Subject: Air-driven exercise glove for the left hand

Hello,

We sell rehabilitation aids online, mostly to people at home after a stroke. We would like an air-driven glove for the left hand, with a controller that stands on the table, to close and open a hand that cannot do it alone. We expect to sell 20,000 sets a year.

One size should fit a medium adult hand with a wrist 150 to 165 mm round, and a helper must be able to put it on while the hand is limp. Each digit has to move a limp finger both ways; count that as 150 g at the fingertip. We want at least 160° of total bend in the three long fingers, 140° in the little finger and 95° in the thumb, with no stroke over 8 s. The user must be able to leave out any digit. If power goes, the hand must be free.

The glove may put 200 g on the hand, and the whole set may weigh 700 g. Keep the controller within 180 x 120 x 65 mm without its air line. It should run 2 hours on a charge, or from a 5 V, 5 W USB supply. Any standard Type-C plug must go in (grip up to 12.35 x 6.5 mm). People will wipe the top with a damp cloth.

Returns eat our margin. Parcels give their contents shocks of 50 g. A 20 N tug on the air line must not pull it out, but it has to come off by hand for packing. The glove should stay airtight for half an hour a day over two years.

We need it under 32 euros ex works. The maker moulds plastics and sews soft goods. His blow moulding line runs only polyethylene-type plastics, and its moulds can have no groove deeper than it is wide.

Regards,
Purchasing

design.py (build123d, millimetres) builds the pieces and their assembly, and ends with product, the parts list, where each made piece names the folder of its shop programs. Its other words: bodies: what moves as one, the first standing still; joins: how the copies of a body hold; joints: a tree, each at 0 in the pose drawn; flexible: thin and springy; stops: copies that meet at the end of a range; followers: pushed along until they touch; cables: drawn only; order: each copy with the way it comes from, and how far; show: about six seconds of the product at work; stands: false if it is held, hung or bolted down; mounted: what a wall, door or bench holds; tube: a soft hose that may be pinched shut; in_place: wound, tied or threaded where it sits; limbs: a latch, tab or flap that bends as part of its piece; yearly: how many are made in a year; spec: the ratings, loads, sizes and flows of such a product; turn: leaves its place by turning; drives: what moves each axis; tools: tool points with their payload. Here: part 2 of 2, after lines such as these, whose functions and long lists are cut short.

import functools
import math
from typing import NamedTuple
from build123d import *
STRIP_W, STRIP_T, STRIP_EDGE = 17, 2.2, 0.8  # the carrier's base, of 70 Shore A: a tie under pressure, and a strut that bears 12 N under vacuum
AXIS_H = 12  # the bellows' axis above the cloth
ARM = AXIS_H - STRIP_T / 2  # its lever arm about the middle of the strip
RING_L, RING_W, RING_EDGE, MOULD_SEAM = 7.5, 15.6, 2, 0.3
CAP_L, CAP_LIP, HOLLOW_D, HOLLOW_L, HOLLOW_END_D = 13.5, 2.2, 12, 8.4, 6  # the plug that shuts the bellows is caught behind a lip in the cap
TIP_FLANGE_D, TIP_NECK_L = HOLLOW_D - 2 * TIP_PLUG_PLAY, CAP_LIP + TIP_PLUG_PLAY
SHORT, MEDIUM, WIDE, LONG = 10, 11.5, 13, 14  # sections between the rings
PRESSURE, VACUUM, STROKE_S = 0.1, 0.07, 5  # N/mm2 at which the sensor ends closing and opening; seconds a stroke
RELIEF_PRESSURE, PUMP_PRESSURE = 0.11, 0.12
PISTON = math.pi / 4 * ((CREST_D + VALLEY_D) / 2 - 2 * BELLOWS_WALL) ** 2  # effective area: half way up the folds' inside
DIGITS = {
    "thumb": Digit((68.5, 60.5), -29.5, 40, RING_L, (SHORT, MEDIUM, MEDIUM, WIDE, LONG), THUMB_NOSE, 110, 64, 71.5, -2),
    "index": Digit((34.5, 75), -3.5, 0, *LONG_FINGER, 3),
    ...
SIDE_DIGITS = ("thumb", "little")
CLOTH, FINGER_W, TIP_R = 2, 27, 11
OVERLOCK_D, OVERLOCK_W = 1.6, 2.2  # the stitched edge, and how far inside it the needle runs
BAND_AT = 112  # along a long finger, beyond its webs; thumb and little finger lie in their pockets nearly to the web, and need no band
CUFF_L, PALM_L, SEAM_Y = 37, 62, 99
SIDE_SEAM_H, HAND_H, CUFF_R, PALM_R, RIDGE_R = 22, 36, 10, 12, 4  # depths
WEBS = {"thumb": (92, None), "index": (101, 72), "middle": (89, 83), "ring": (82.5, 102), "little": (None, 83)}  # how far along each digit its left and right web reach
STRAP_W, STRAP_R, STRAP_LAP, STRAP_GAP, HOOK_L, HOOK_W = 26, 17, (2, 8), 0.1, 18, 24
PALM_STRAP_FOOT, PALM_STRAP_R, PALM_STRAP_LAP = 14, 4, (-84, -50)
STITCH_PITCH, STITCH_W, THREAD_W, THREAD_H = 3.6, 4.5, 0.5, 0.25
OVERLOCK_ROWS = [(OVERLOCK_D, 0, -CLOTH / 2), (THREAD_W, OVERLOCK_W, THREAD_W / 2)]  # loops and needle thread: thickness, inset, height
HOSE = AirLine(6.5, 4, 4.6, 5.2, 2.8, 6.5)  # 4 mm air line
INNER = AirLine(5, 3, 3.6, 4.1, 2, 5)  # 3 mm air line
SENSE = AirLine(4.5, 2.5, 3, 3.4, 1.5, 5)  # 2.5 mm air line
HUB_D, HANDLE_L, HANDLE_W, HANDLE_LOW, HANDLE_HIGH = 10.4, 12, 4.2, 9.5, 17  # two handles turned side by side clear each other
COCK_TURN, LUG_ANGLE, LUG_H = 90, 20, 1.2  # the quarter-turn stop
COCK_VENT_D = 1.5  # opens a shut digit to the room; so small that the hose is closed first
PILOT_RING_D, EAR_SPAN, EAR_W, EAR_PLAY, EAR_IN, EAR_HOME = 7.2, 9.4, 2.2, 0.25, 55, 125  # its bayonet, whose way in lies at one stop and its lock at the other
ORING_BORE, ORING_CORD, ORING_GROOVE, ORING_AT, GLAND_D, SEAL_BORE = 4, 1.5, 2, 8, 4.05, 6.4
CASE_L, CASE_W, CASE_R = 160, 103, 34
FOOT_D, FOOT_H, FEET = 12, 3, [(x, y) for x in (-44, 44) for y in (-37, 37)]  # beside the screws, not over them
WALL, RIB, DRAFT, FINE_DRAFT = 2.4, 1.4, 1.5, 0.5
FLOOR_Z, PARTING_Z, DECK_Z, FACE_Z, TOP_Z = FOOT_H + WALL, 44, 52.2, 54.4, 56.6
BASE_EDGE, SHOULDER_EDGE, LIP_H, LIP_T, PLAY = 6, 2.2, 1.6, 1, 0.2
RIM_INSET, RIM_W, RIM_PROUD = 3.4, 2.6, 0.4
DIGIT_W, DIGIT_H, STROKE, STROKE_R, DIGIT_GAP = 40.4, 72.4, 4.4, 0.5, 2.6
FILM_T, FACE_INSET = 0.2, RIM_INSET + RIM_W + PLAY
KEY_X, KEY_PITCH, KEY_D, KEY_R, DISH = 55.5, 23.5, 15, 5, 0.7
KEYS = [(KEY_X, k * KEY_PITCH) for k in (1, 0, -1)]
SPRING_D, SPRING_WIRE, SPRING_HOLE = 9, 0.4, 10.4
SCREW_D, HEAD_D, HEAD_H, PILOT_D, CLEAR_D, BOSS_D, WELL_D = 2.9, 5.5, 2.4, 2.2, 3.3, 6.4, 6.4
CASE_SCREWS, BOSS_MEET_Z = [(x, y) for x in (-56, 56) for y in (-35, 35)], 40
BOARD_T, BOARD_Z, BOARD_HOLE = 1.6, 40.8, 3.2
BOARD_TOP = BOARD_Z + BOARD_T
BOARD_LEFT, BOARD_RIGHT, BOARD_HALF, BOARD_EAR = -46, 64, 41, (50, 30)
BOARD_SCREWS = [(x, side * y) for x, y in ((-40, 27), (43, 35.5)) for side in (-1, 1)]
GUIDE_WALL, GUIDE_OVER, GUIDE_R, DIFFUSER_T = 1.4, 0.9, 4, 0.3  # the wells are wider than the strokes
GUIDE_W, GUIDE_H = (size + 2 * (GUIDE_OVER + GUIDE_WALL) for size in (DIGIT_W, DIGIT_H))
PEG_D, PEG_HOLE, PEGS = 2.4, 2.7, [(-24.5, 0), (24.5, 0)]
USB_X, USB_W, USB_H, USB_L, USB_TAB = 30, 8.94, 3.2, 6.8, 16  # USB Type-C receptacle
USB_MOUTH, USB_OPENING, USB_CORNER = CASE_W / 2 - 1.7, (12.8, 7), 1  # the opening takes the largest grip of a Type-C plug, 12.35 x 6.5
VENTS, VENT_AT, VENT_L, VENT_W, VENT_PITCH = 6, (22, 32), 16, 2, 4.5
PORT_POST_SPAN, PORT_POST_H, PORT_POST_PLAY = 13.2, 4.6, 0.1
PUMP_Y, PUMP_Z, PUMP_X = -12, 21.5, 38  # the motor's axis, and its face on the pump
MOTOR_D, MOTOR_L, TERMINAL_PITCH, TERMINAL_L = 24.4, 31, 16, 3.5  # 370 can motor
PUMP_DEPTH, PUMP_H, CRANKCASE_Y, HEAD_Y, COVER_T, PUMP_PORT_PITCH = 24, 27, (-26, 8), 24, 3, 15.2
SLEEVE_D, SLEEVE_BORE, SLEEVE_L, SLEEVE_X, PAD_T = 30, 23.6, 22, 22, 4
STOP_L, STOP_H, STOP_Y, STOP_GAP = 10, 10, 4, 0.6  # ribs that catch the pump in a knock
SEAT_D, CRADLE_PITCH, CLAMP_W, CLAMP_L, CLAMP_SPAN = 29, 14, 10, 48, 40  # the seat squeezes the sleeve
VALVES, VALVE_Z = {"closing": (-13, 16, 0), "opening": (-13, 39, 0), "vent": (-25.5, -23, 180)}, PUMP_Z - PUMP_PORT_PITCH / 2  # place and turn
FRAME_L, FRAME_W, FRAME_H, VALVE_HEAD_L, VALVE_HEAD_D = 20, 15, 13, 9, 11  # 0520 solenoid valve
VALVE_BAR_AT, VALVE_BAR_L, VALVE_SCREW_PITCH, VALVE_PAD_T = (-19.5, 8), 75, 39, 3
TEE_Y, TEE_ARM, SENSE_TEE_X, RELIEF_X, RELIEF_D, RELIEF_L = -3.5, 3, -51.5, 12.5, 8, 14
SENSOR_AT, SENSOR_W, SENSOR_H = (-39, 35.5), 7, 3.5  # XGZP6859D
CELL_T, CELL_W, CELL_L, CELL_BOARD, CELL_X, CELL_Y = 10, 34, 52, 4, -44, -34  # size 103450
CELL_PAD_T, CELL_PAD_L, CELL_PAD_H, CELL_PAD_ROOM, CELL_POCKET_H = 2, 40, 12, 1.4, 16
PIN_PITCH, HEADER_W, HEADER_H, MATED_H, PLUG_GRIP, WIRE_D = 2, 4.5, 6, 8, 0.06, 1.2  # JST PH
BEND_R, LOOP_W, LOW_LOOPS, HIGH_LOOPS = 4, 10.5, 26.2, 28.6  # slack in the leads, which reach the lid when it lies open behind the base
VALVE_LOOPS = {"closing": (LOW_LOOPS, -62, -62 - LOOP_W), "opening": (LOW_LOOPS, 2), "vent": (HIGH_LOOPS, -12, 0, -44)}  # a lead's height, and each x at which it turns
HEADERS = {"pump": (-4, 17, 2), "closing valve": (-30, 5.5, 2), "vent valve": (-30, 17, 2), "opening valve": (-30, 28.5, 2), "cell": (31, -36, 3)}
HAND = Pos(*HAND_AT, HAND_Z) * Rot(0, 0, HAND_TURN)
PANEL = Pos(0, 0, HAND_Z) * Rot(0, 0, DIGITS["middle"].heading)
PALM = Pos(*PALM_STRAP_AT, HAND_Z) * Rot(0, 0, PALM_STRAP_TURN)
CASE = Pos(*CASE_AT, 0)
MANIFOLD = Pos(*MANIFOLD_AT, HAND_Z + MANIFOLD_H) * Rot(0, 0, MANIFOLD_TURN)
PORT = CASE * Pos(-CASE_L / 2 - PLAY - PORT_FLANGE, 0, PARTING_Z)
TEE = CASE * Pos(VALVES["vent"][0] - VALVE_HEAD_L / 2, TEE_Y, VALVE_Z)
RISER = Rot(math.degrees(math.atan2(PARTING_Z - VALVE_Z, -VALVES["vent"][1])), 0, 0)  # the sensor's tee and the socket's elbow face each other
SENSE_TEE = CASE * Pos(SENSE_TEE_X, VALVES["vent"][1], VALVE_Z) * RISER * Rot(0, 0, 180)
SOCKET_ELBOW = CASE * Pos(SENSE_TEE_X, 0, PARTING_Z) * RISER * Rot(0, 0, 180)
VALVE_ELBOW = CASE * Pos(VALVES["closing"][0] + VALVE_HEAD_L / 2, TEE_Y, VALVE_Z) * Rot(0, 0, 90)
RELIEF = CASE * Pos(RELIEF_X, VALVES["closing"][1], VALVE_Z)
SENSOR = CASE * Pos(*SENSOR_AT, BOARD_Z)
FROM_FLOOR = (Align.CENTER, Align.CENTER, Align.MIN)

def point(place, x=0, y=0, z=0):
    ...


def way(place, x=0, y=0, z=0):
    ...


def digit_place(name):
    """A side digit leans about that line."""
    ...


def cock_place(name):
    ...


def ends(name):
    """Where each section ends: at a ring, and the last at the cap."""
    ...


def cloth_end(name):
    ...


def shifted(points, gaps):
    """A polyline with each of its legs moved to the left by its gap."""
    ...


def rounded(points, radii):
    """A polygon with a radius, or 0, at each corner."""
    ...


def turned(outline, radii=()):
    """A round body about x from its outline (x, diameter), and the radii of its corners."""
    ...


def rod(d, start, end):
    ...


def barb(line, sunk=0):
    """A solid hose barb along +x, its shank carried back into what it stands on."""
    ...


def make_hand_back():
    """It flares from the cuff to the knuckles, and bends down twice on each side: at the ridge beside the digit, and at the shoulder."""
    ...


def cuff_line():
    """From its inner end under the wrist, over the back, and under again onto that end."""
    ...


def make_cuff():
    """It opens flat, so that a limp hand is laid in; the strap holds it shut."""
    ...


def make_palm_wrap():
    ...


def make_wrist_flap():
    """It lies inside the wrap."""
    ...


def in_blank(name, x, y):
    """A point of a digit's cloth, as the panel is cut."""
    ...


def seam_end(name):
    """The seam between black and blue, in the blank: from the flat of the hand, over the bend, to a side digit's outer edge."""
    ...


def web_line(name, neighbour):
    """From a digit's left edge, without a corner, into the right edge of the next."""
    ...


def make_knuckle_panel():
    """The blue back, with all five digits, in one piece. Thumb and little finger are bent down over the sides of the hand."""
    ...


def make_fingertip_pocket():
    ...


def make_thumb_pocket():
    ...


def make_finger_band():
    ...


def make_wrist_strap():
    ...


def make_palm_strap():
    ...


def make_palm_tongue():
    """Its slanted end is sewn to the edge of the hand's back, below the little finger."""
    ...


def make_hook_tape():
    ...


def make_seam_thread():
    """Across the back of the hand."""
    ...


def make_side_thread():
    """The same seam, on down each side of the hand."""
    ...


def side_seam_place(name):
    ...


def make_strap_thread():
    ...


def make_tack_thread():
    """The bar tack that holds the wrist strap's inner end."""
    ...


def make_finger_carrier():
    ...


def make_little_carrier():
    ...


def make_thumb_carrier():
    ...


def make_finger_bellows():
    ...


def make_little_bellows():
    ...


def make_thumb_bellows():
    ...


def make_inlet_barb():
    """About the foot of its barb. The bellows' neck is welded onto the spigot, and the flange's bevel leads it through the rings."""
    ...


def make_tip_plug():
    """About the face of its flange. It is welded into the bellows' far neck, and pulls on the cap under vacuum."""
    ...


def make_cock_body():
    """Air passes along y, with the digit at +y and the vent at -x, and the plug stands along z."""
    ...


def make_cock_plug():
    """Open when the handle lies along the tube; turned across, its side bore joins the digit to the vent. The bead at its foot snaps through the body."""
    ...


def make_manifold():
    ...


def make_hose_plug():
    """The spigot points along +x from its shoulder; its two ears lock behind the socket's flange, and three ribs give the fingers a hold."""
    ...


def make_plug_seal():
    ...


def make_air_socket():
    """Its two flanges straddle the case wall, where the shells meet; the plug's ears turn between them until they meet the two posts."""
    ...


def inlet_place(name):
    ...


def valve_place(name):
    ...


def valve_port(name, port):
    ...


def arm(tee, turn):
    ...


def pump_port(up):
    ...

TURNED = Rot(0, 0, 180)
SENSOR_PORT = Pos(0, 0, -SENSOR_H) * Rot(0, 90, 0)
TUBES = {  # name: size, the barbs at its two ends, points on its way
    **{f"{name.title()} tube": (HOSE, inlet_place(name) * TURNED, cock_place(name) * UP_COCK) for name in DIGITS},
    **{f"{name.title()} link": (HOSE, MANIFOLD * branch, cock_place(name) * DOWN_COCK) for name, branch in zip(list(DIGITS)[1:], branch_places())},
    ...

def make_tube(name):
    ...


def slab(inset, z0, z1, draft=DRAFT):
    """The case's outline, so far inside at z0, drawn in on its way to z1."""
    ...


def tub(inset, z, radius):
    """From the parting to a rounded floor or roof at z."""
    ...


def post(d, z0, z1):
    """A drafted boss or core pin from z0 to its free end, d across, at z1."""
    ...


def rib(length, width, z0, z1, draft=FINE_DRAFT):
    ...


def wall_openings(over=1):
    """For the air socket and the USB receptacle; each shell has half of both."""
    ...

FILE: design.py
def vent_slots():
    with BuildPart() as slots:
        with BuildSketch(Plane.XY.offset(FOOT_H)):
            with Locations(VENT_AT), GridLocations(VENT_PITCH, 0, VENTS, 1):
                SlotOverall(VENT_L, VENT_W, rotation=90)
        extrude(amount=WALL, taper=DRAFT)
    return slots.part


CLAMP_SCREWS = [(SLEEVE_X, PUMP_Y + side * CLAMP_SPAN / 2) for side in (-1, 1)]
VALVE_SCREWS = [(VALVE_BAR_AT[0], VALVE_BAR_AT[1] + side * VALVE_SCREW_PITCH / 2) for side in (-1, 1)]
VALVE_TOP = VALVE_Z + FRAME_H / 2


def make_bottom_shell():
    with BuildPart() as shell:
        add(tub(0, FOOT_H, BASE_EDGE))
        add(slab(WALL - LIP_T, PARTING_Z, PARTING_Z + LIP_H))
        add(tub(WALL, FLOOR_Z, BASE_EDGE - WALL), mode=Mode.SUBTRACT)
        add(slab(WALL, PARTING_Z, PARTING_Z + LIP_H, -DRAFT), mode=Mode.SUBTRACT)
        with Locations((-CASE_L / 2, 0, PARTING_Z)):  # the lip stops at the openings
            add(lip_gap(4 * WALL, PORT_POST_SPAN + 2), mode=Mode.SUBTRACT)
        with Locations((USB_X, CASE_W / 2, PARTING_Z)):
            add(lip_gap(USB_OPENING[0] + 2, 4 * WALL), mode=Mode.SUBTRACT)
        add(wall_openings(), mode=Mode.SUBTRACT)
        # cradle for the pump motor
        with Locations(*((SLEEVE_X + side * CRADLE_PITCH / 2, PUMP_Y) for side in (-1, 1))):
            add(rib(RIB + 0.2, SLEEVE_D + 2, FLOOR_Z, PUMP_Z - 6))
        with Locations((SLEEVE_X, PUMP_Y, PUMP_Z)):
            add(rod(SEAT_D, -SLEEVE_L / 2, SLEEVE_L / 2), mode=Mode.SUBTRACT)
        with Locations((PUMP_X + PUMP_DEPTH / 2, STOP_Y)), GridLocations(PUMP_DEPTH + 2 * STOP_GAP + STOP_L, 0, 2, 1):
            add(rib(STOP_L, RIB, FLOOR_Z, FLOOR_Z + STOP_H))
        # pocket for the cell and its pad
        with Locations((CELL_X + CELL_L / 2, CELL_Y + (CELL_PAD_ROOM - CELL_T) / 2)):
            length, width = CELL_L + 0.6, CELL_T + CELL_PAD_ROOM
            add(rib(length + 2 * RIB, width + 2 * RIB, FLOOR_Z, FLOOR_Z + CELL_POCKET_H))
            add(rib(length, width, FLOOR_Z, FLOOR_Z + CELL_POCKET_H, -FINE_DRAFT), mode=Mode.SUBTRACT)
        for places, top in ((CLAMP_SCREWS, PUMP_Z), (VALVE_SCREWS, VALVE_TOP)):
            with Locations(*places):
                add(post(BOSS_D, FLOOR_Z, top))
                add(post(PILOT_D, top, FLOOR_Z), mode=Mode.SUBTRACT)
        # wells for the case screws
        with Locations(*CASE_SCREWS):
            add(post(WELL_D + 2 * RIB, FLOOR_Z, BOSS_MEET_Z))
            add(screw_well(), mode=Mode.SUBTRACT)
        add(vent_slots(), mode=Mode.SUBTRACT)
    return shell.part


def screw_well():
    with BuildPart() as well:
        add(post(WELL_D, FOOT_H, BOSS_MEET_Z - WALL))
        add(post(CLEAR_D, BOSS_MEET_Z - WALL, BOSS_MEET_Z))
    return well.part


def lip_groove():
    return slab(WALL - LIP_T - PLAY, PARTING_Z, PARTING_Z + LIP_H + 2 * PLAY)


def lip_gap(length, width):
    with BuildPart() as gap:
        with BuildSketch():
            Rectangle(length, width)
        extrude(amount=LIP_H + 1, taper=-DRAFT)
    return gap.part


def segments():
    """The seven strokes of the digit: a to g."""
    w, h, t, g = DIGIT_W / 2, DIGIT_H / 2, STROKE, DIGIT_GAP
    top = [(g - w, h), (g + t - w, h - t), (w - g - t, h - t), (w - g, h)]
    side = [(w, h - g - 1), (w - t, h - g - t - 1), (w - t, g + t * 0.7), (w, g)]
    middle = [(g - w, 0), (g + t * 0.7 - w, -t / 2), (w - g - t * 0.7, -t / 2), (w - g, 0), (w - g - t * 0.7, t / 2), (g + t * 0.7 - w, t / 2)]
    flip = lambda shape, sx, sy: [(sx * x, sy * y) for x, y in shape]
    return [top, side, flip(side, 1, -1), flip(top, 1, -1), flip(side, -1, -1), flip(side, -1, 1), middle]


def digit(z0, z1, inset=0):
    """The strokes as drafted prisms, largest at z0."""
    with BuildPart() as strokes:
        for shape in segments():
            left = math.copysign(1, (Vector(shape[1]) - Vector(shape[0])).cross(Vector(shape[2]) - Vector(shape[1])).Z)
            for z in (z0, z1):
                gap = left * (inset + abs(z - z0) * math.tan(math.radians(FINE_DRAFT)))
                with BuildSketch(Plane.XY.offset(z)):
                    add(rounded(shifted(shape + shape[:2], [gap] * (len(shape) + 1))[1:-1], [STROKE_R] * len(shape)))
            loft(ruled=True)
    return strokes.part


def make_top_shell():
    with BuildPart() as shell:
        add(tub(0, TOP_Z, SHOULDER_EDGE))
        add(slab(RIM_INSET - PLAY, FACE_Z, TOP_Z, -DRAFT), mode=Mode.SUBTRACT)  # seat of rim and face
        add(tub(WALL, DECK_Z, WALL / 2), mode=Mode.SUBTRACT)
        add(lip_groove(), mode=Mode.SUBTRACT)
        add(wall_openings(), mode=Mode.SUBTRACT)
        for places, end in ((CASE_SCREWS, BOSS_MEET_Z), (BOARD_SCREWS, BOARD_TOP)):
            with Locations(*places):
                add(post(BOSS_D, DECK_Z, end))
                add(post(PILOT_D, end, DECK_Z), mode=Mode.SUBTRACT)
        with Locations(*KEYS):
            add(post(SPRING_HOLE, FACE_Z, DECK_Z), mode=Mode.SUBTRACT)
        with BuildSketch(Plane.XY.offset(FACE_Z)):  # bed of the diffuser
            RectangleRounded(GUIDE_W + 2 * PLAY, GUIDE_H + 2 * PLAY, GUIDE_R)
        extrude(amount=-DIFFUSER_T, mode=Mode.SUBTRACT)
        add(digit(DECK_Z, FACE_Z - DIFFUSER_T, -PLAY), mode=Mode.SUBTRACT)
    return shell.part


def make_rim():
    with BuildPart() as rim:
        add(slab(RIM_INSET, FACE_Z, TOP_Z + RIM_PROUD))
        add(slab(RIM_INSET + RIM_W, FACE_Z, TOP_Z + RIM_PROUD, -DRAFT), mode=Mode.SUBTRACT)
        fillet(rim.faces().sort_by(Axis.Z)[-1].edges(), RIM_PROUD)
    return rim.part


def make_face_plate():
    """One smooth sheet of smoked acrylic, through which the digit shows. The three dishes are the touch keys: mode, power and strength."""
    with BuildPart() as face:
        add(slab(FACE_INSET, FACE_Z + FILM_T, TOP_Z))
        with BuildSketch(Plane.XY.offset(TOP_Z)):
            with Locations(*KEYS[::2]):
                Circle(KEY_D / 2)
            with Locations(KEYS[1]):
                RectangleRounded(KEY_D + 1, KEY_D + 1, KEY_R)
        extrude(amount=-DISH, taper=45, mode=Mode.SUBTRACT)
    return face.part


def make_face_film():
    """Black film with acrylic adhesive on both sides: it bonds the face all over, and lets light through only at the seven strokes."""
    with BuildPart() as film:
        with BuildSketch():
            RectangleRounded(CASE_L - 2 * FACE_INSET, CASE_W - 2 * FACE_INSET, CASE_R - FACE_INSET)
            add([rounded(shape, [STROKE_R] * len(shape)) for shape in segments()], mode=Mode.SUBTRACT)
        extrude(amount=FILM_T)
    return film.part


def make_light_guide():
    """A well for each stroke; two pegs place it on the board."""
    top, hollow, wall = DECK_Z, (DIGIT_H - 3 * STROKE) / 2, GUIDE_OVER + GUIDE_WALL
    with BuildPart() as guide:
        with BuildSketch(Plane.XY.offset(BOARD_TOP)):
            RectangleRounded(GUIDE_W, GUIDE_H, GUIDE_R)
        extrude(amount=top - BOARD_TOP, taper=FINE_DRAFT)
        with BuildSketch(Plane.XY.offset(BOARD_TOP)):
            with GridLocations(0, hollow + STROKE, 1, 2):
                RectangleRounded(DIGIT_W - 2 * (STROKE + wall), hollow - 2 * wall, 1)
        extrude(amount=top - BOARD_TOP, taper=-FINE_DRAFT, mode=Mode.SUBTRACT)
        with Locations(*PEGS):
            add(post(PEG_D + 3, BOARD_TOP, BOARD_TOP + 1.6))
            add(post(PEG_D, BOARD_TOP, BOARD_Z))
        add(digit(top, BOARD_TOP, -GUIDE_OVER), mode=Mode.SUBTRACT)
    return guide.part


def make_diffuser():
    """A grey, milky film behind the windows, so that an unlit stroke hardly shows."""
    with BuildPart() as diffuser:
        with BuildSketch():
            RectangleRounded(GUIDE_W, GUIDE_H, GUIDE_R)
        extrude(amount=DIFFUSER_T)
    return diffuser.part


def board_outline():
    (ear_x, ear_y), tab = BOARD_EAR, CASE_W / 2 - WALL - 0.4
    front = [(BOARD_LEFT, -BOARD_HALF), (ear_x, -BOARD_HALF), (ear_x, -ear_y), (BOARD_RIGHT, -ear_y)]
    rear = [(x, -y) for x, y in front[::-1]]
    usb = [(USB_X + USB_TAB / 2, BOARD_HALF), (USB_X + USB_TAB / 2, tab), (USB_X - USB_TAB / 2, tab), (USB_X - USB_TAB / 2, BOARD_HALF)]
    corners = front + rear[:3] + usb + rear[3:]
    return rounded(corners, [1.5] * len(corners))


def make_board():
    with BuildPart() as board:
        extrude(board_outline(), amount=BOARD_T)
        with Locations(*BOARD_SCREWS):
            Hole(BOARD_HOLE / 2)
        with Locations(*PEGS):
            Hole(PEG_HOLE / 2)
    return board.part


def make_touch_spring():
    # a coil whose tail is soldered through the board
    with BuildPart() as spring:
        with BuildSketch():
            Circle(SPRING_D / 2)
            Circle(SPRING_D / 2 - SPRING_WIRE, mode=Mode.SUBTRACT)
        extrude(amount=FACE_Z - BOARD_TOP)
    return spring.part


def make_power_socket():
    """USB Type-C, about the middle of its mouth, which faces +y."""
    with BuildPart() as socket:
        with BuildSketch(Plane.XZ):
            SlotOverall(USB_W, USB_H)
        extrude(amount=USB_L)
        with BuildSketch(Plane.XZ):
            SlotOverall(8.34, 2.56)
            Rectangle(6.69, 0.7, mode=Mode.SUBTRACT)
        extrude(amount=6.2, mode=Mode.SUBTRACT)
    return socket.part


def make_pressure_sensor():
    """Hangs under the board, its port downward."""
    with BuildPart() as sensor:
        Box(SENSOR_W, SENSOR_W, SENSOR_H, align=(Align.CENTER, Align.CENTER, Align.MAX))
        with Locations(SENSOR_PORT):
            add(barb(SENSE))
            add(rod(SENSE.passage, -1, SENSE.grip), mode=Mode.SUBTRACT)
    return sensor.part


def header(pins):
    """Hangs under the board, its pins along y, its key slot toward -x."""
    length = (pins + 1) * PIN_PITCH
    with BuildPart() as part:
        Box(HEADER_W, length, HEADER_H, align=(Align.CENTER, Align.CENTER, Align.MAX))
        add(lead_plug(pins, PLUG_GRIP), mode=Mode.SUBTRACT)
    return part.part


def lead_plug(pins, under=0):
    length = (pins + 1) * PIN_PITCH
    with BuildPart() as part:
        with Locations((0, 0, -MATED_H)):
            Box(HEADER_W, length, MATED_H - HEADER_H, align=FROM_FLOOR)
            Box(HEADER_W - 1.2, length - 1.2 - under, MATED_H - 1.5, align=FROM_FLOOR)
            Box(HEADER_W / 2, 1.2, MATED_H - 2.5, align=(Align.MAX, Align.CENTER, Align.MIN))
    return part.part


def make_pump_motor():
    """About its face on the pump, which lies toward +x."""
    with BuildPart() as motor:
        add(rod(MOTOR_D, -MOTOR_L, 0))
        fillet(motor.edges().filter_by(GeomType.CIRCLE), 0.8)
        add(rod(6.4, -MOTOR_L - 1.5, -MOTOR_L))  # rear bush
        with Locations(*((-MOTOR_L, side * TERMINAL_PITCH / 2, 0) for side in (-1, 1))):
            Box(TERMINAL_L, 0.5, 2, align=(Align.MAX, Align.CENTER, Align.CENTER))
    return motor.part


def pump_block(y0, y1):
    with BuildPart() as block:
        with BuildSketch(Plane.XZ.offset(-y1)):
            with Locations((PUMP_X + PUMP_DEPTH / 2, PUMP_Z)):
                RectangleRounded(PUMP_DEPTH, PUMP_H, 2)
        extrude(amount=y1 - y0)
    return block.part


def make_pump_crankcase():
    """Holds the eccentric and the rod that works the diaphragm."""
    return pump_block(*CRANKCASE_Y)


def make_pump_head():
    """Diaphragm, flap valves and the two ports."""
    with BuildPart() as head:
        add(pump_block(CRANKCASE_Y[1], HEAD_Y))
        with Locations(pump_port(1), pump_port(-1)):
            add(rod(7, -3, 0))
            add(barb(INNER))
            add(rod(INNER.passage, -10, INNER.grip), mode=Mode.SUBTRACT)
    return head.part


def make_pump_cover():
    with BuildPart() as cover:
        add(pump_block(HEAD_Y, HEAD_Y + COVER_T))
        with BuildSketch(Plane.XZ.offset(-HEAD_Y - COVER_T)):  # heads of its four screws
            with Locations((PUMP_X + PUMP_DEPTH / 2, PUMP_Z)), GridLocations(PUMP_DEPTH - 6, PUMP_H - 6, 2, 2):
                Circle(2.2)
        extrude(amount=-1.4)
    return cover.part


def make_pump_sleeve():
    return turned([(-SLEEVE_L / 2, SLEEVE_BORE), (SLEEVE_L / 2, SLEEVE_BORE), (SLEEVE_L / 2, SLEEVE_D), (-SLEEVE_L / 2, SLEEVE_D)])


def make_pump_pad():
    with BuildPart() as pad:
        with BuildSketch():
            RectangleRounded(PUMP_DEPTH - 4, HEAD_Y - CRANKCASE_Y[0] - 6, 2)
        extrude(amount=PAD_T)
    return pad.part


def make_pump_clamp():
    """A half round on two ears, about the motor's axis."""
    with BuildPart() as clamp:
        with BuildSketch(Plane.YZ):
            Circle(SEAT_D / 2 + WALL)
            Rectangle(CLAMP_L, SEAT_D, align=(Align.CENTER, Align.MIN), mode=Mode.INTERSECT)
            Rectangle(CLAMP_L, WALL, align=(Align.CENTER, Align.MIN))
            Circle(SEAT_D / 2, mode=Mode.SUBTRACT)
        extrude(amount=CLAMP_W / 2, both=True)
        with BuildSketch():
            RectangleRounded(CLAMP_W, CLAMP_L, 3)
        extrude(amount=SEAT_D, taper=1, mode=Mode.INTERSECT)
        with GridLocations(0, CLAMP_SPAN, 1, 2):
            add(post(CLEAR_D, WALL, 0), mode=Mode.SUBTRACT)
    return clamp.part


def make_valve_coil():
    """The steel frame and coil, with the port that is open at rest at -x."""
    with BuildPart() as coil:
        Box(FRAME_L, FRAME_W, FRAME_H, align=(Align.MAX, Align.CENTER, Align.CENTER))
        with Locations((-FRAME_L / 2, 0, 0)):
            Box(FRAME_L - 2.4, FRAME_W, FRAME_H - 2.4, mode=Mode.SUBTRACT)
        add(rod(FRAME_H - 3, 1 - FRAME_L, -1))
        with Locations(Pos(-FRAME_L, 0) * TURNED):
            add(barb(INNER))
            add(rod(INNER.passage, -4, INNER.grip), mode=Mode.SUBTRACT)
    return coil.part


def make_valve_head():
    """The common port at +x, and at -y the port that is closed at rest."""
    with BuildPart() as head:
        add(rod(VALVE_HEAD_D, 0, VALVE_HEAD_L))
        with Locations(Pos(VALVE_HEAD_L, 0), Pos(VALVE_HEAD_L / 2, -VALVE_HEAD_D / 2) * Rot(0, 0, -90)):
            add(barb(INNER, 1))
            add(rod(INNER.passage, -3, INNER.grip), mode=Mode.SUBTRACT)
    return head.part


def make_valve_pad():
    with BuildPart() as pad:
        with BuildSketch():
            RectangleRounded(FRAME_L - 2, FRAME_W - 5, 2)
        extrude(amount=VALVE_PAD_T)
    return pad.part


def make_valve_bar():
    """Presses the three valves into their pads; fins reach down beside each screw and keep them square."""
    gap = VALVES["opening"][1] - VALVES["closing"][1] - FRAME_W
    with BuildPart() as bar:
        with BuildSketch():
            RectangleRounded(CLAMP_W + 3, VALVE_BAR_L, 2)
        extrude(amount=WALL, taper=DRAFT)
        with GridLocations(CLAMP_W + 1, VALVE_SCREW_PITCH, 2, 2):
            add(rib(RIB, gap - 2 * PLAY, 0, -3))
        with GridLocations(0, VALVE_SCREW_PITCH, 1, 2):
            add(post(CLEAR_D, WALL, 0), mode=Mode.SUBTRACT)
    return bar.part


def barbed(*arms):
    """A fitting whose run lies along x, with a barb (size, turn) on each arm."""
    with BuildPart() as fitting:
        add(rod(INNER.outside, -TEE_ARM, TEE_ARM))
        for line, turn in arms:
            with Locations(arm(Location(), turn)):
                add(barb(line, 2))
        for line, turn in arms:
            add(rod(line.passage - 0.1 * bool(turn % 180), 0, TEE_ARM + line.grip), rotation=(0, 0, turn), mode=Mode.SUBTRACT)
    return fitting.part


def make_tee():
    return barbed((INNER, 0), (INNER, 180), (INNER, -90))


def make_reducing_tee():
    return barbed((SENSE, 0), (INNER, 180), (INNER, -90))


def make_elbow():
    """Its arms point along +x and +y."""
    with BuildPart() as elbow:
        Box(2 * TEE_ARM, 2 * TEE_ARM, INNER.outside)
        fillet(elbow.edges().filter_by(Axis.Z).sort_by_distance((-TEE_ARM, -TEE_ARM))[0], TEE_ARM)
        with Locations(arm(Location(), 0), arm(Location(), 90)):
            add(barb(INNER))
            add(rod(INNER.passage, -TEE_ARM, INNER.grip), mode=Mode.SUBTRACT)
        Cylinder(INNER.bore / 2, INNER.bore, mode=Mode.SUBTRACT)
    return elbow.part


def make_relief_valve():
    """Air runs through along x; the housing of ball and spring stands on the run, and blows off at its top."""
    top = TEE_ARM + RELIEF_L
    with BuildPart() as valve:
        add(barbed((INNER, 0), (INNER, 180)))
        add(turned([(1.5, 0), (top - 3, 0), (top - 3, INNER.passage), (top, INNER.passage), (top, RELIEF_D - 1), (top - 0.5, RELIEF_D), (TEE_ARM + 1, RELIEF_D), (TEE_ARM + 0.5, INNER.shank), (1.5, INNER.shank)]), rotation=(0, -90, 0))
    return valve.part


def make_cell():
    """On its long edge, the taped protection board toward +x."""
    with BuildPart() as cell:
        Box(CELL_L - CELL_BOARD, CELL_T, CELL_W, align=(Align.MIN, Align.MAX, Align.MIN))
        fillet(cell.edges().filter_by(Axis.X), 0.3 * CELL_T)
        with Locations((CELL_L - CELL_BOARD / 2, -CELL_T / 2, CELL_W / 2)):
            Box(CELL_BOARD, 0.8 * CELL_T, CELL_W - 4)
    return cell.part


def make_cell_pad():
    with BuildPart() as pad:
        with BuildSketch():
            RectangleRounded(CELL_PAD_L, CELL_PAD_H, 2)
        extrude(amount=CELL_PAD_T)
    return pad.part


def make_screw(length):
    """Pan head, cross recess, cutting its own thread."""
    with BuildPart() as screw:
        add(turned([(-length, 0), (HEAD_H, 0), (HEAD_H, 3.6), (1.3, HEAD_D), (0, HEAD_D), (0, SCREW_D), (2.3 - length, SCREW_D), (-length, 0.6)]), rotation=(0, -90, 0))
        with Locations((0, 0, HEAD_H)), PolarLocations(0, 2, 0, 180):
            Box(3, 0.7, 3, mode=Mode.SUBTRACT)
    return screw.part


def make_foot():
    with BuildPart() as foot:
        Cone(FOOT_D / 2 - 1, FOOT_D / 2, FOOT_H, align=(Align.CENTER, Align.CENTER, Align.MAX))
    return foot.part


# ---------------------------------------------------------------- where each copy lies, and what holds and moves it
places, bodies = {}, {"hand": []}
joins, joints, limbs, followers, drives, stops, tools = [], [], [], [], [], [], []


def put(piece, place):
    places.setdefault(piece, []).append(place)
    return f"{piece}-{len(places[piece])}"


def join(how, first, *others):
    joins.extend([first, other, how] for other in others)


def xyz(vector):
    return [round(v, 4) for v in vector]


def step(copies, side, travel=30):
    return {"put": [copies] if isinstance(copies, str) else list(copies), "from": xyz(side), "travel": travel}


def plugged(copies, x, y):
    """Lowered into the case at that side of a tube's end, and pushed into it."""
    x, y = (side * (INNER.grip + 0.5) for side in (x, y))
    return {"put": copies, "path": [[x, y, 0], [x, y, PARTING_Z]]}


def threaded(*copies):
    # thread is stitched in and a bellows is drawn through its stretched rings, but a tube is bent and pushed onto its barbs
    return [{"put": [copy], "in_place": "threaded"} for copy in copies]


def free_cloth(name):
    """The box round the part of the panel that curls with a digit."""
    place, d = PANEL.inverse() * digit_place(name), DIGITS[name]
    corners = [(d.free, FINGER_W / 2 - (CLOTH if d.roll else 0), PLAY), (cloth_end(name) - TIP_R, FINGER_W / 2 - TIP_R, TIP_R + PLAY)]
    xs, ys, _ = zip(*(point(place, x, side * y, z) + Vector(r, r) * sign for x, y, r in corners for side in (-1, 1) for sign in (-1, 1) for z in (0, -CLOTH)))
    return [xyz((min(xs), min(ys), -FINGER_W)), xyz((max(xs), max(ys), FINGER_W))]


UP, DOWN = (0, 0, 1), (0, 0, -1)
mounting, lining, fitting, piping = [], [], [], []

for name, d in DIGITS.items():
    place, kind, tip = digit_place(name), name.title() if d.roll else "Finger", f"{name} tip"
    along, up = way(place, 1), way(place, z=1)
    spine, folds, inlet = put(f"{kind} carrier", place), put(f"{kind} bellows", place * Pos(0, 0, AXIS_H)), put("Inlet barb", inlet_place(name))
    bung = put("Tip plug", place * Pos(ends(name)[-1] + TIP_NECK_L, 0, AXIS_H))
    loops = [put("Thumb pocket" if name == "thumb" else "Fingertip pocket", place * Pos(cloth_end(name), 0, -CLOTH))]
    loops += [] if d.roll else [put("Finger band", place * Pos(BAND_AT, 0, -CLOTH) * Rot(0, 0, 90))]
    bodies[tip] = [bung]
    hinge, cap, cloth = {"at": xyz(point(place, d.mid_curl, 0, STRIP_T / 2)), "axis": xyz(way(place, y=1)), "range": [0, d.curl]}, f"{name} cap", f"{name} cloth"
    joints.append({"name": name, "type": "hinge", "on": "hand", "moves": tip, **hinge, "flexes": folds})
    limbs.append({"name": cap, "of": spine, "box": [[d.mid_curl, -RING_W, -1], [ends(name)[-1] + CAP_L + 1, RING_W, 2 * AXIS_H]], **hinge})
    limbs.append({"name": cloth, "of": "Knuckle panel-1", "box": free_cloth(name), **hinge, "with": loops})
    followers += [{"joint": cap, "between": [cap, bung], "pushed": True}, {"joint": cloth, "between": [cloth, cap], "toward": -1}]
    # the torques of a straight digit, of which the folds take about half at full curl; all share one pump and one pressure, and a digit is left out by its cock
    drives.append({"joint": name, "by": [folds, bung], "rated": round(PISTON * VACUUM * ARM / 1000, 3), "peak": round(PISTON * PRESSURE * ARM / 1000, 3), "speed": d.curl / STROKE_S})
    tools.append({"on": bung, "at": xyz(point(place, ends(name)[-1] + CAP_L / 2, 0, -CLOTH)), "payload_kg": 0.15})  # a limp finger and its drag, estimated
    join("sew", spine, "Hand back-1", "Knuckle panel-1")  # across the strip between all rings, while they are empty and no pocket is on
    join("sew", cloth, *loops)
    join("press", folds, spine)  # the rings only grip the necks, and seal nothing
    join("weld", folds, inlet, bung)
    mounting.append(step(spine, up))
    lining += [step(loop, -up) for loop in loops]
    # barb, bellows and plug are welded and leak tested on the bench; the barb goes in behind the cap and draws the others after it, here as three steps
    fitting += [{"put": [copy], "path": [xyz(entry), xyz(entry + up * RING_W)]} for copy, entry in ((inlet, along * (ends(name)[-1] - d.holder)), (bung, along * -SHORT))]
    fitting += [*threaded(folds), step(f"{name.title()} tube-1", -along, 15)]

    cock, plug = put("Cock body", cock_place(name)), put("Cock plug", cock_place(name))
    bodies[f"{name} handle"] = [plug]
    joints.append({"name": f"{name} cock", "type": "hinge", "on": "hand", "moves": f"{name} handle", "at": xyz(cock_place(name).position), "axis": xyz(way(cock_place(name), z=1)), "range": [0, COCK_TURN], "holds_by": [plug, cock]})
    stops += [{"joint": f"{name} cock", "at": end, "between": [plug, cock]} for end in (0, COCK_TURN)]
    join("press", f"{name.title()} tube-1", inlet, cock)
    join("press", f"{name.title()} link-1", cock, "Manifold-1")
    piping.append(step([cock, plug], way(cock_place(name), y=-1), 10))
    piping += threaded("Thumb link-1") if name == "thumb" else [step(f"{name.title()} link-1", way(cock_place(name), y=-1), 10)]

SEAM_THREADS = ["Seam thread-1", "Side thread-1", "Side thread-2"]
# only a strap's inner end is sewn; its free end clings to the hook tape wherever the wearer sets it
join("sew", "Hand back-1", "Cuff-1", "Palm wrap-1", "Wrist flap-1", "Knuckle panel-1", *SEAM_THREADS, "Palm tongue-1")
join("sew", "Cuff-1", "Palm wrap-1", "Wrist flap-1", "Wrist strap-1", "Hook tape-1")
join("sew", "Wrist strap-1", "Strap thread-1", "Tack thread-1")
join("sew", "Knuckle panel-1", "Palm strap-1")
join("sew", "Palm tongue-1", "Hook tape-2")
join("press", "Main hose-1", "Manifold-1", "Hose plug-1")
join("press", "Plug seal-1", "Air socket-1")  # its drag keeps the bayonet from turning back
join("press", "Outlet tube-1", "Pump head-1", "Relief valve-1")
join("press", "Relief tube-1", "Relief valve-1", "Valve head-1")
join("press", "Inlet tube-1", "Pump head-1", "Valve head-2")
join("press", "Tee tube-2", "Valve head-1", "Elbow-1")
join("press", "Pressure tube-1", "Elbow-1", "Tee-1")
join("press", "Vacuum tube-1", "Valve coil-2", "Tee-1")
join("press", "Tee tube-1", "Tee-1", "Valve head-3")
join("press", "Vent tube-1", "Valve head-3", "Reducing tee-1")
join("press", "Riser tube-1", "Reducing tee-1", "Elbow-2")
join("press", "Socket tube-1", "Elbow-2", "Air socket-1")
join("press", "Sensor tube-1", "Reducing tee-1", "Pressure sensor-1")
join("press", "Pump sleeve-1", "Pump motor-1")
VALVE_PADS = [put("Valve pad", CASE * valve_place(name) * Pos(-FRAME_L / 2, 0, FLOOR_Z - VALVE_Z)) for name in VALVES]
join("glue", "Bottom shell-1", "Pump pad-1", "Cell pad-1", *VALVE_PADS, *(f"Foot-{k}" for k in range(1, 5)))
join("glue", "Top shell-1", "Rim-1", "Face film-1", "Diffuser-1")
join("glue", "Face film-1", "Face plate-1")
SOCKETS = {name: put(f"Header {pins} way", CASE * Pos(x, y, BOARD_Z)) for name, (x, y, pins) in HEADERS.items()}
PLUGS = {name: put(f"Lead plug {pins} way", CASE * Pos(x, y, BOARD_Z)) for name, (x, y, pins) in HEADERS.items()}
SPRINGS = [put("Touch spring", CASE * Pos(*key, BOARD_TOP)) for key in KEYS]
join("solder", "Board-1", "Power socket-1", "Pressure sensor-1", *SOCKETS.values(), *SPRINGS)
for name in HEADERS:
    join("press", SOCKETS[name], PLUGS[name])
OVER = Rot(180, 0, 0)
BOARD_FIXINGS = [put("Short screw", CASE * Pos(*at, BOARD_Z) * OVER) for at in BOARD_SCREWS]

CLAMP_FIXINGS = [put("Short screw", CASE * Pos(*at, PUMP_Z + WALL)) for at in CLAMP_SCREWS]
VALVE_FIXINGS = [put("Short screw", CASE * Pos(*at, VALVE_TOP + WALL)) for at in VALVE_SCREWS]


def overlock(name, d, inset, z):
    """A row of stitches along a digit's edge: up its left side from the web or the seam, round the tip, and down the other."""
    place, half, radius, bend = digit_place(name), FINGER_W / 2 - inset, TIP_R - inset, DIGITS[name].mid_curl
    sides = []
    for web in WEBS[name]:
        start = web or (seam_end(name)[-1] - in_blank(name, 0, -math.copysign(FINGER_W / 2, DIGITS[name].roll))).length
        side = [(x, half, 0) for x in (start, bend - RING_L / 2, bend + RING_L / 2) if x >= start]
        sides.append(side + [(cloth_end(name) - TIP_R + radius * math.sin(math.radians(turn)), half - radius * (1 - math.cos(math.radians(turn))), -turn) for turn in (0, 45, 90)])
    line = sides[0] + [(x, -y, 180 - turn) for x, y, turn in sides[1][::-1]]
    return {"d": d, "finish": NAVY_THREAD, "through": [[f"{name} tip" if x > bend else "hand", xyz(point(place, x, y, z)), xyz(way(place * Rot(0, 0, turn), 1))] for x, y, turn in line]}


def hem(place, edge, finish, d=OVERLOCK_D, inset=0, steps=8):
    """A row of stitches along a web or the cuff."""
    spots = [(edge @ (k / steps), edge % (k / steps)) for k in range(steps + 1)]
    return {"d": d, "finish": finish, "through": [["hand", xyz(point(place, *(at + Vector(UP).cross(ahead) * inset))), xyz(way(place, *ahead))] for at, ahead in spots]}


def hems():
    line, radii = cuff_line()
    cuff = FilletPolyline(*((x, 0, z) for x, z in shifted(line, [CLOTH / 2] * len(line))), radius=[r + CLOTH / 2 for r in radii]).wire()
    webs = [web_line(*pair).edge() for pair in zip(DIGITS, list(DIGITS)[1:])]
    return [hem(HAND, cuff, BLACK_CLOTH, steps=40), *(hem(PANEL * Pos(0, 0, CLOTH + z), web, NAVY_THREAD, d, inset) for web in webs for d, inset, z in OVERLOCK_ROWS)]


def lead(colour, *corners):
    """A wire along a polyline in the case, bent round each corner."""
    spots = [point(CASE, *at) for at in corners]
    ways = [(b - a).normalized() for a, b in zip(spots, spots[1:])]
    bends = [pair for at, into, out in zip(spots[1:], ways, ways[1:]) for pair in ((at - into * BEND_R, into), (at + out * BEND_R, out))]
    return {"d": WIRE_D, "finish": f"{colour} plastic", "through": [["hand", xyz(at), xyz(toward)] for at, toward in ((spots[0], ways[0]), *bends, (spots[-1], ways[-1]))]}


def flat_loop(name, side, z, *route):
    """One wire of a pair, down from its plug and along a route in plan."""
    plan = shifted([HEADERS[name][:2], *route], [side * PIN_PITCH / 2] * len(route))
    return [(*plan[0], BOARD_Z - MATED_H), *((x, y, z) for x, y in plan)]


def valve_lead(name, side, colour):
    """To and fro over the valves, and down to its coil."""
    (z, *turns), end = VALVE_LOOPS[name], point(valve_place(name), 2.5 - FRAME_L)
    runs = [*(HEADERS[f"{name} valve"][1] - k * LOOP_W for k in range(len(turns))), end.Y]
    loop = flat_loop(f"{name} valve", side, z, *((x, y) for k, x in enumerate(turns) for y in runs[k:k + 2]), (end.X, end.Y))
    return lead(colour, *loop, (*loop[-1][:2], VALVE_TOP))


def pump_lead(side, colour):
    y, terminal = HEADERS["pump"][1], (PUMP_X - MOTOR_L - TERMINAL_L, PUMP_Y + side * TERMINAL_PITCH / 2, PUMP_Z)
    loop = flat_loop("pump", side, LOW_LOOPS, (-22, y), (-22, PUMP_Y + LOOP_W), (-44, PUMP_Y + LOOP_W), (-44, PUMP_Y - LOOP_W), (-30, PUMP_Y - LOOP_W), (-30, PUMP_Y), (-8, PUMP_Y))
    return lead(colour, *loop, (terminal[0] - 1.5 * BEND_R, *terminal[1:]), terminal)


def cell_lead(side, colour):
    """Two upright turns, one behind the other, in the corner beside the cell."""
    x, y, _ = HEADERS["cell"]
    end, front, back, low = CELL_X + CELL_L, CELL_Y - 9, CELL_Y - CELL_T / 2 + 0.7, FLOOR_Z + 2
    turns = [(48, front, HIGH_LOOPS), (48, front, low), (13, front, low), (13, front, LOW_LOOPS), (45, back, LOW_LOOPS), (45, back, low), (15, back, low), (15, back, 32), (end, back, 32)]
    return lead(colour, *((x, y + side * PIN_PITCH, z) for z in (BOARD_Z - MATED_H, HIGH_LOOPS)), *((x, y + side * (WIRE_D + 0.2), z) for x, y, z in turns))


if __name__ == "__main__":
    copies = lambda piece, shape: [place * shape for place in places[piece]]
    laid = lambda name: TUBES[name][1] * make_tube(name)
    each = lambda shape, spots: [CASE * spot * shape for spot in spots]
    valves = [valve_place(name) for name in VALVES]
    strap = HAND * Pos(0, CUFF_L - STRAP_W / 2)
    assembly = Compound(children=[
        HAND * make_hand_back(),  # Hand back-1
        HAND * Pos(0, CUFF_L / 2) * make_cuff(),  # Cuff-1
        HAND * make_palm_wrap(),  # Palm wrap-1
        HAND * make_wrist_flap(),  # Wrist flap-1
        PANEL * make_knuckle_panel(),  # Knuckle panel-1
        HAND * Pos(0, SEAM_Y, CLOTH) * make_seam_thread(),  # Seam thread-1
        *[side_seam_place(name) * make_side_thread() for name in SIDE_DIGITS],  # Side thread
        strap * make_wrist_strap(),  # Wrist strap-1
        strap * Pos(STRAP_LAP[1], 0, 3 * CLOTH + STRAP_GAP) * make_strap_thread(),  # Strap thread-1
        strap * Pos(STRAP_LAP[1] + THREAD_W, 0, 2 * CLOTH) * make_tack_thread(),  # Tack thread-1
        PALM * make_palm_strap(),  # Palm strap-1
        PALM * Pos(0, 0, -SIDE_SEAM_H) * make_palm_tongue(),  # Palm tongue-1
        strap * Pos(STRAP_LAP[0] - HOOK_L / 2 - 0.5, 0, CLOTH) * make_hook_tape(),  # Hook tape-1
        PALM * Pos(sum(PALM_STRAP_LAP) / 2, 0, -SIDE_SEAM_H - CLOTH) * Rot(0, 0, 90) * OVER * make_hook_tape(),  # Hook tape-2
        *copies("Fingertip pocket", make_fingertip_pocket()),  # Fingertip pocket
        *copies("Thumb pocket", make_thumb_pocket()),  # Thumb pocket
        *copies("Finger band", make_finger_band()),  # Finger band
        *copies("Thumb carrier", make_thumb_carrier()),  # Thumb carrier
        *copies("Finger carrier", make_finger_carrier()),  # Finger carrier
        *copies("Little carrier", make_little_carrier()),  # Little carrier
        *copies("Thumb bellows", make_thumb_bellows()),  # Thumb bellows
        *copies("Finger bellows", make_finger_bellows()),  # Finger bellows
        *copies("Little bellows", make_little_bellows()),  # Little bellows
        *copies("Inlet barb", make_inlet_barb()),  # Inlet barb
        *copies("Tip plug", make_tip_plug()),  # Tip plug
        *copies("Cock body", make_cock_body()),  # Cock body
        *copies("Cock plug", make_cock_plug()),  # Cock plug
        MANIFOLD * make_manifold(),  # Manifold-1
        laid("Thumb tube"),  # Thumb tube-1
        laid("Index tube"),  # Index tube-1
        laid("Middle tube"),  # Middle tube-1
        laid("Ring tube"),  # Ring tube-1
        laid("Little tube"),  # Little tube-1
        laid("Thumb link"),  # Thumb link-1
        laid("Index link"),  # Index link-1
        laid("Middle link"),  # Middle link-1
        laid("Ring link"),  # Ring link-1
        laid("Little link"),  # Little link-1
        laid("Main hose"),  # Main hose-1
        PORT * Rot(EAR_HOME, 0, 0) * make_hose_plug(),  # Hose plug-1
        PORT * Pos(ORING_AT, 0) * Rot(0, 90, 0) * make_plug_seal(),  # Plug seal-1
        PORT * make_air_socket(),  # Air socket-1
        CASE * make_bottom_shell(),  # Bottom shell-1
        CASE * make_top_shell(),  # Top shell-1
        CASE * make_rim(),  # Rim-1
        CASE * make_face_plate(),  # Face plate-1
        CASE * make_light_guide(),  # Light guide-1
        CASE * Pos(0, 0, FACE_Z) * make_face_film(),  # Face film-1
        CASE * Pos(0, 0, FACE_Z - DIFFUSER_T) * make_diffuser(),  # Diffuser-1
        CASE * Pos(0, 0, BOARD_Z) * make_board(),  # Board-1
        CASE * Pos(USB_X, USB_MOUTH, PARTING_Z) * make_power_socket(),  # Power socket-1
        SENSOR * make_pressure_sensor(),  # Pressure sensor-1
        *copies("Touch spring", make_touch_spring()),  # Touch spring
        *copies("Header 2 way", header(2)),  # Header 2 way
        *copies("Header 3 way", header(3)),  # Header 3 way
        *copies("Lead plug 2 way", lead_plug(2)),  # Lead plug 2 way
        *copies("Lead plug 3 way", lead_plug(3)),  # Lead plug 3 way
        CASE * Pos(PUMP_X, PUMP_Y, PUMP_Z) * make_pump_motor(),  # Pump motor-1
        CASE * make_pump_crankcase(),  # Pump crankcase-1
        CASE * make_pump_head(),  # Pump head-1
        CASE * make_pump_cover(),  # Pump cover-1
        CASE * Pos(SLEEVE_X, PUMP_Y, PUMP_Z) * make_pump_sleeve(),  # Pump sleeve-1
        CASE * Pos(SLEEVE_X, PUMP_Y, PUMP_Z) * make_pump_clamp(),  # Pump clamp-1
        CASE * Pos(PUMP_X + PUMP_DEPTH / 2, (CRANKCASE_Y[0] + HEAD_Y) / 2, FLOOR_Z) * make_pump_pad(),  # Pump pad-1
        *copies("Valve pad", make_valve_pad()),  # Valve pad
        *each(make_valve_coil(), valves),  # Valve coil
        *each(make_valve_head(), valves),  # Valve head
        CASE * Pos(*VALVE_BAR_AT, VALVE_TOP) * make_valve_bar(),  # Valve bar-1
        TEE * make_tee(),  # Tee-1
        SENSE_TEE * make_reducing_tee(),  # Reducing tee-1
        *[place * make_elbow() for place in (VALVE_ELBOW, SOCKET_ELBOW)],  # Elbow
        RELIEF * make_relief_valve(),  # Relief valve-1
        laid("Outlet tube"),  # Outlet tube-1
        laid("Inlet tube"),  # Inlet tube-1
        laid("Pressure tube"),  # Pressure tube-1
        laid("Vacuum tube"),  # Vacuum tube-1
        laid("Tee tube"),  # Tee tube-1
        arm(VALVE_ELBOW, 0) * make_tube("Tee tube"),  # Tee tube-2
        laid("Relief tube"),  # Relief tube-1
        laid("Vent tube"),  # Vent tube-1
        laid("Riser tube"),  # Riser tube-1
        laid("Socket tube"),  # Socket tube-1
        laid("Sensor tube"),  # Sensor tube-1
        CASE * Pos(CELL_X, CELL_Y, FLOOR_Z) * make_cell(),  # Cell-1
        CASE * Pos(CELL_X + CELL_L / 2, CELL_Y + CELL_PAD_ROOM, FLOOR_Z + CELL_POCKET_H - CELL_PAD_H / 2 - 0.5) * Rot(90, 0, 0) * make_cell_pad(),  # Cell pad-1
        *copies("Short screw", make_screw(9.5)),  # Short screw
        *each(make_screw(13), [Pos(*at, BOSS_MEET_Z - WALL) * OVER for at in CASE_SCREWS]),  # Case screw
        *each(make_foot(), [Pos(*at, FOOT_H) for at in FEET]),  # Foot
    ])


def made(material, finish, *names):
    return {name: {"folder": name.lower().replace(" ", "_"), "material": material, "finish": finish} for name in names}


def bought(what, material, finish, grams=None):
    return {"bought": what, "material": material, "finish": finish, **({"grams": grams} if grams else {})}


def air(start, end, bore=1.8, **valves):
    return {"of": "air", "bar": PUMP_PRESSURE * 10, "in": xyz(point(start, 1)), "out": xyz(point(end, 1)), "bore": bore, **valves}


def digit_air(name):
    """From the vent valve through a stopcock to the tip of its digit."""
    return air(valve_port("vent", "common"), digit_place(name) * Pos(ends(name)[-1] - SHORT / 2, 0, AXIS_H), open={f"{name} cock": 0}, shut={f"{name} cock": COCK_TURN})


BLUE_CLOTH, BLACK_CLOTH, BLUE_RUBBER, BLACK_RUBBER, BLACK = "#123f8c fabric", "#0e0e0e fabric", "#1f45cf rubber", "#101010 rubber", "#101010 plastic"
NAVY_THREAD, BLUE_THREAD = "#0b2350 fabric", "#2f62b8 fabric"
PUMP = f"diaphragm air pump with 370 motor, 3.7 V 2.6 W, 3 l/min, +{PUMP_PRESSURE * 1000:.0f} to -80 kPa"
VALVE = "miniature solenoid air valve 3/2, 3.7 V 0.5 W, to 150 kPa"
COCK = f"three-way stopcock for 4 mm air line, third way a {COCK_VENT_D} mm hole to the room, {HANDLE_L} mm handle"
FINGERS, GRASP = list(DIGITS)[1:], 70
PAIR = ((-1, "red"), (1, "black"))
PUMP_PARTS = ["Pump motor-1", "Pump crankcase-1", "Pump head-1", "Pump cover-1"]

product = {
    "name": "Pneumatic hand rehabilitation glove with controller",
    "yearly": 20000,
    "pieces": {
        **made("fabric", BLACK_CLOTH, "Hand back", "Cuff", "Palm wrap", "Wrist flap", "Palm tongue"),
        **made("fabric", BLUE_CLOTH, "Knuckle panel", "Fingertip pocket", "Thumb pocket", "Finger band", "Wrist strap", "Palm strap"),
        **made("silicone", BLUE_RUBBER, "Thumb carrier", "Finger carrier", "Little carrier"),
        **{name: {**piece, "flexible": True} for name, piece in made("LDPE", BLACK, "Thumb bellows", "Finger bellows", "Little bellows").items()},
        **made("HDPE", BLACK, "Inlet barb", "Tip plug"),
        **made("PP", BLACK, "Manifold"),
        **made("acetal (POM)", "white plastic", "Hose plug", "Air socket"),
        **made("PC-ABS", "#e4e5ea plastic", "Bottom shell"),
        **made("PC-ABS", "#b4b6c4 plastic", "Top shell"),
        **made("ABS", "#dfe1ec paint", "Rim"),
        **made("acrylic", "#0b0a10 clear", "Face plate"),
        **made("ABS", "white plastic", "Light guide", "Pump clamp", "Valve bar"),
        **made("PET", "#08070c plastic", "Face film"),
        **made("PET", "#34334a plastic", "Diffuser"),
        **made("foam", "dark grey foam", "Pump sleeve", "Pump pad", "Valve pad", "Cell pad"),
        **made("FR4", "green", "Board"),
        **made("spring steel", "nickel", "Touch spring"),
        **{name: bought("polyester sewing thread, zigzag stitch", "fabric", BLACK_CLOTH) for name in ("Seam thread", "Side thread")},
        "Strap thread": bought("polyester sewing thread, zigzag stitch", "fabric", BLUE_THREAD),
        "Tack thread": bought("polyester sewing thread, bar tack", "fabric", BLUE_THREAD),
        "Hook tape": bought(f"sew-on hook tape, {HOOK_L} x {HOOK_W}", "fabric", BLACK_CLOTH),
        "Cock body": bought(COCK, "acetal (POM)", "white plastic"),
        "Cock plug": bought(COCK, "HDPE", "white plastic"),
        **{name: {**bought(f"silicone air tube {line.outside} x {line.bore}, 70 Shore A, cut to length", "silicone", BLACK_RUBBER if line is HOSE else "#d8d8d0 rubber"), "tube": line.outside} for name, (line, *_) in TUBES.items()},
        "Plug seal": {"bought": f"ORING {ORING_BORE}x{ORING_CORD}"},
        "Pump motor": bought(PUMP, "steel", "zinc steel", 50),
        "Pump crankcase": bought(PUMP, "PA6-GF30", BLACK, 16),
        "Pump head": bought(PUMP, "PA6-GF30", "#e8b416 plastic", 9),
        "Pump cover": bought(PUMP, "PA6-GF30", BLACK, 5),
        "Valve coil": bought(VALVE, "steel", "zinc steel", 14),
        "Valve head": bought(VALVE, "acetal (POM)", "white plastic", 1),
        "Tee": bought("barbed tee for 3 mm air line", "PP", "white plastic"),
        "Elbow": bought("barbed elbow for 3 mm air line", "PP", "white plastic"),
        "Reducing tee": bought("barbed tee for 3, 3 and 2.5 mm air line", "PP", "white plastic"),
        "Relief valve": bought(f"in-line spring relief valve for 3 mm air line, opens at {RELIEF_PRESSURE * 1000:.0f} kPa", "acetal (POM)", "white plastic", 1),
        "Pressure sensor": bought("pressure sensor XGZP6859D, -100 to +200 kPa, I2C, 2.5 to 5.5 V", "PPS-GF40", BLACK, 0.4),
        "Cell": bought("lithium pouch cell 103450, 3.7 V, 2 Ah, with protection board and thermistor", "cell in aluminium foil", "aluminium", 35),
        "Power socket": bought("USB Type-C receptacle, 6 pins, 5 V 3 A", "brass C260", "nickel", 0.6),
        **{f"Header {pins} way": bought(f"JST PH header B{pins}B-PH-K, 2 A", "PA6", "white plastic") for pins in (2, 3)},
        **{f"Lead plug {pins} way": bought(f"JST PH plug PHR-{pins}, 2 A", "PA6", "white plastic") for pins in (2, 3)},
        "Short screw": {"bought": "TAPPING 2.9x9.5"},
        "Case screw": {"bought": "TAPPING 2.9x13"},
        "Foot": {"bought": f"FOOT {FOOT_D}x{FOOT_H}"},
    },
    "bodies": bodies,
    "joins": joins,
    "joints": joints,
    "stops": stops,
    "limbs": limbs,
    "followers": followers,
    "drives": drives,
    "tools": tools,
    # VBUS: 5 V, 1 A from the USB socket J1 through the fuse F1; it feeds the charger U2 and, through D6, VSYS. The charger rests while the vent valve is held shut.
    # VBAT: 3.7 V, 2 A from the protected cell on J6 (plus, thermistor, minus) through the fuse F2; it feeds VSYS through Q5 when USB is out.
    # VSYS: 3.5 to 4.6 V, pulsed down to 3.7 V for the loads: pump 0.7 A by Q1 on J2; closing, vent and opening valve 0.14 A each by Q2 to Q4 on J3 to J5;
    # also the digit, the buzzer by Q6, the pressure sensor U1 and the controller U3, which reads it by I2C, and the three touch springs.
    # U3 stops the pump at the pressure that the strength key sets, PRESSURE and VACUUM at most; should it hang, the relief valve opens.
    # The power key, or a flat cell, switches Q1 to Q4 off: the vent valve drops, and the hose is open to the room.
    "cables": [
        *(overlock(name, *row) for name in DIGITS for row in OVERLOCK_ROWS),
        *hems(),
        *(pump_lead(*wire) for wire in PAIR),
        *(valve_lead(name, *wire) for name in VALVES for wire in PAIR),
        *(cell_lead(*wire) for wire in (*PAIR, (0, "white"))),
    ],
    "order": [
        {"put": ["Bottom shell-1"]},
        step(["Pump pad-1", *VALVE_PADS], UP, 50),
        {"group": "pump", "steps": [{"put": PUMP_PARTS}, step("Pump sleeve-1", (-1, 0, 0), 35), *(step(copy, (-1, 0, 0), 45) for copy in ("Outlet tube-1", "Relief valve-1", "Relief tube-1"))]},
        step("@pump", UP, 50),
        step("Pump clamp-1", UP, 40),
        step(CLAMP_FIXINGS, UP, 40),
        plugged(["Valve coil-1", "Valve head-1"], -1, 0),
        *(step([f"Valve coil-{k}", f"Valve head-{k}"], UP, 50) for k in (2, 3)),
        *threaded("Inlet tube-1", "Tee tube-1", "Tee tube-2"),
        plugged(["Tee-1"], 0, 1),
        plugged(["Elbow-1"], 0, -1),
        *threaded("Pressure tube-1", "Vacuum tube-1", "Vent tube-1"),
        plugged(["Reducing tee-1"], -1, 0),
        step("Valve bar-1", UP, 40),
        step(VALVE_FIXINGS, UP, 40),
        {"put": ["Cell pad-1"], "path": [[0, -4, 0], [0, -4, 45]]},
        step("Cell-1", UP, 50),
        *(step(copy, way(RISER, y=1), 10) for copy in ("Riser tube-1", "Elbow-2")),
        step("Air socket-1", UP, 20),
        *threaded("Socket tube-1", "Sensor tube-1"),
        {"group": "board", "steps": [
            {"put": ["Board-1"]}, step("Power socket-1", UP, 10), step([*SOCKETS.values(), "Pressure sensor-1"], DOWN, 10), step(SPRINGS, UP, 15), step("Light guide-1", UP, 15)]},
        {"group": "lid", "steps": [
            {"put": ["Top shell-1"]}, step("Rim-1", UP, 10), *(step(copy, UP, 10) for copy in ("Diffuser-1", "Face film-1", "Face plate-1")), step("@board", DOWN, 25), step(BOARD_FIXINGS, DOWN, 20),
            step(PLUGS.values(), DOWN, 15)]},  # with the lid lying open behind the base; the sensor's tube goes on with them
        step("@lid", UP, 30),
        step([f"Case screw-{k}" for k in range(1, 5)], DOWN, 55),
        step([f"Foot-{k}" for k in range(1, 5)], DOWN, 10),
        {"group": "glove", "steps": [
            {"put": ["Hand back-1"]}, step("Knuckle panel-1", UP), *threaded(*SEAM_THREADS), step("Palm strap-1", DOWN), *mounting, *lining,
            step("Wrist flap-1", DOWN), step("Palm wrap-1", DOWN), step("Cuff-1", way(HAND, y=-1)), step("Palm tongue-1", DOWN), step("Hook tape-1", UP), step("Hook tape-2", DOWN),
            {"put": ["Wrist strap-1"], "in_place": "wound"}, *threaded("Strap thread-1", "Tack thread-1"), *fitting, *piping, step("Manifold-1", way(MANIFOLD, y=-1), 15)]},
        step("@glove", UP, 60),
        {"group": "plug", "steps": [{"put": ["Hose plug-1"]}, step("Plug seal-1", (1, 0, 0), 10)]},
        {**step("@plug", (-1, 0, 0), 15), "turn": {"at": xyz(PORT.position), "axis": [1, 0, 0], "angle": EAR_IN - EAR_HOME}},
        *threaded("Main hose-1"),
    ],
    "show": [
        {"light": True, "seconds": 0.4},
        {"move": dict.fromkeys(DIGITS, GRASP), "seconds": 1.6},
        {"move": dict.fromkeys(DIGITS, 0), "seconds": 1.2},
        {"move": {"thumb cock": COCK_TURN}, "seconds": 0.6},
        {"move": dict.fromkeys(FINGERS, GRASP), "seconds": 1.4},
        {"move": dict.fromkeys(FINGERS, 0), "seconds": 1.2},
    ],
    "stands": False,
    "mounted": ["Hand back-1"],
    "spec": {
        "grams": 620,
        "volts": 5,
        "watts": 5,
        "run_hours": 2,
        "loads": [*({"in": copy, "bar": PUMP_PRESSURE * 10} for copy in ("Manifold-1", "Air socket-1", "Hose plug-1")), {"on": "Hose plug-1", "newtons": 20, "way": [-1, 0, 0]}],
        "flows": [
            air(CASE * pump_port(-1), valve_port("closing", "common")),
            *(air(valve_port(*port), valve_port("vent", "closed")) for port in (("closing", "closed"), ("opening", "open"))),
            air(valve_port("vent", "common"), SENSOR * SENSOR_PORT, 1),
            *(digit_air(name) for name in DIGITS),
        ],
    },
}
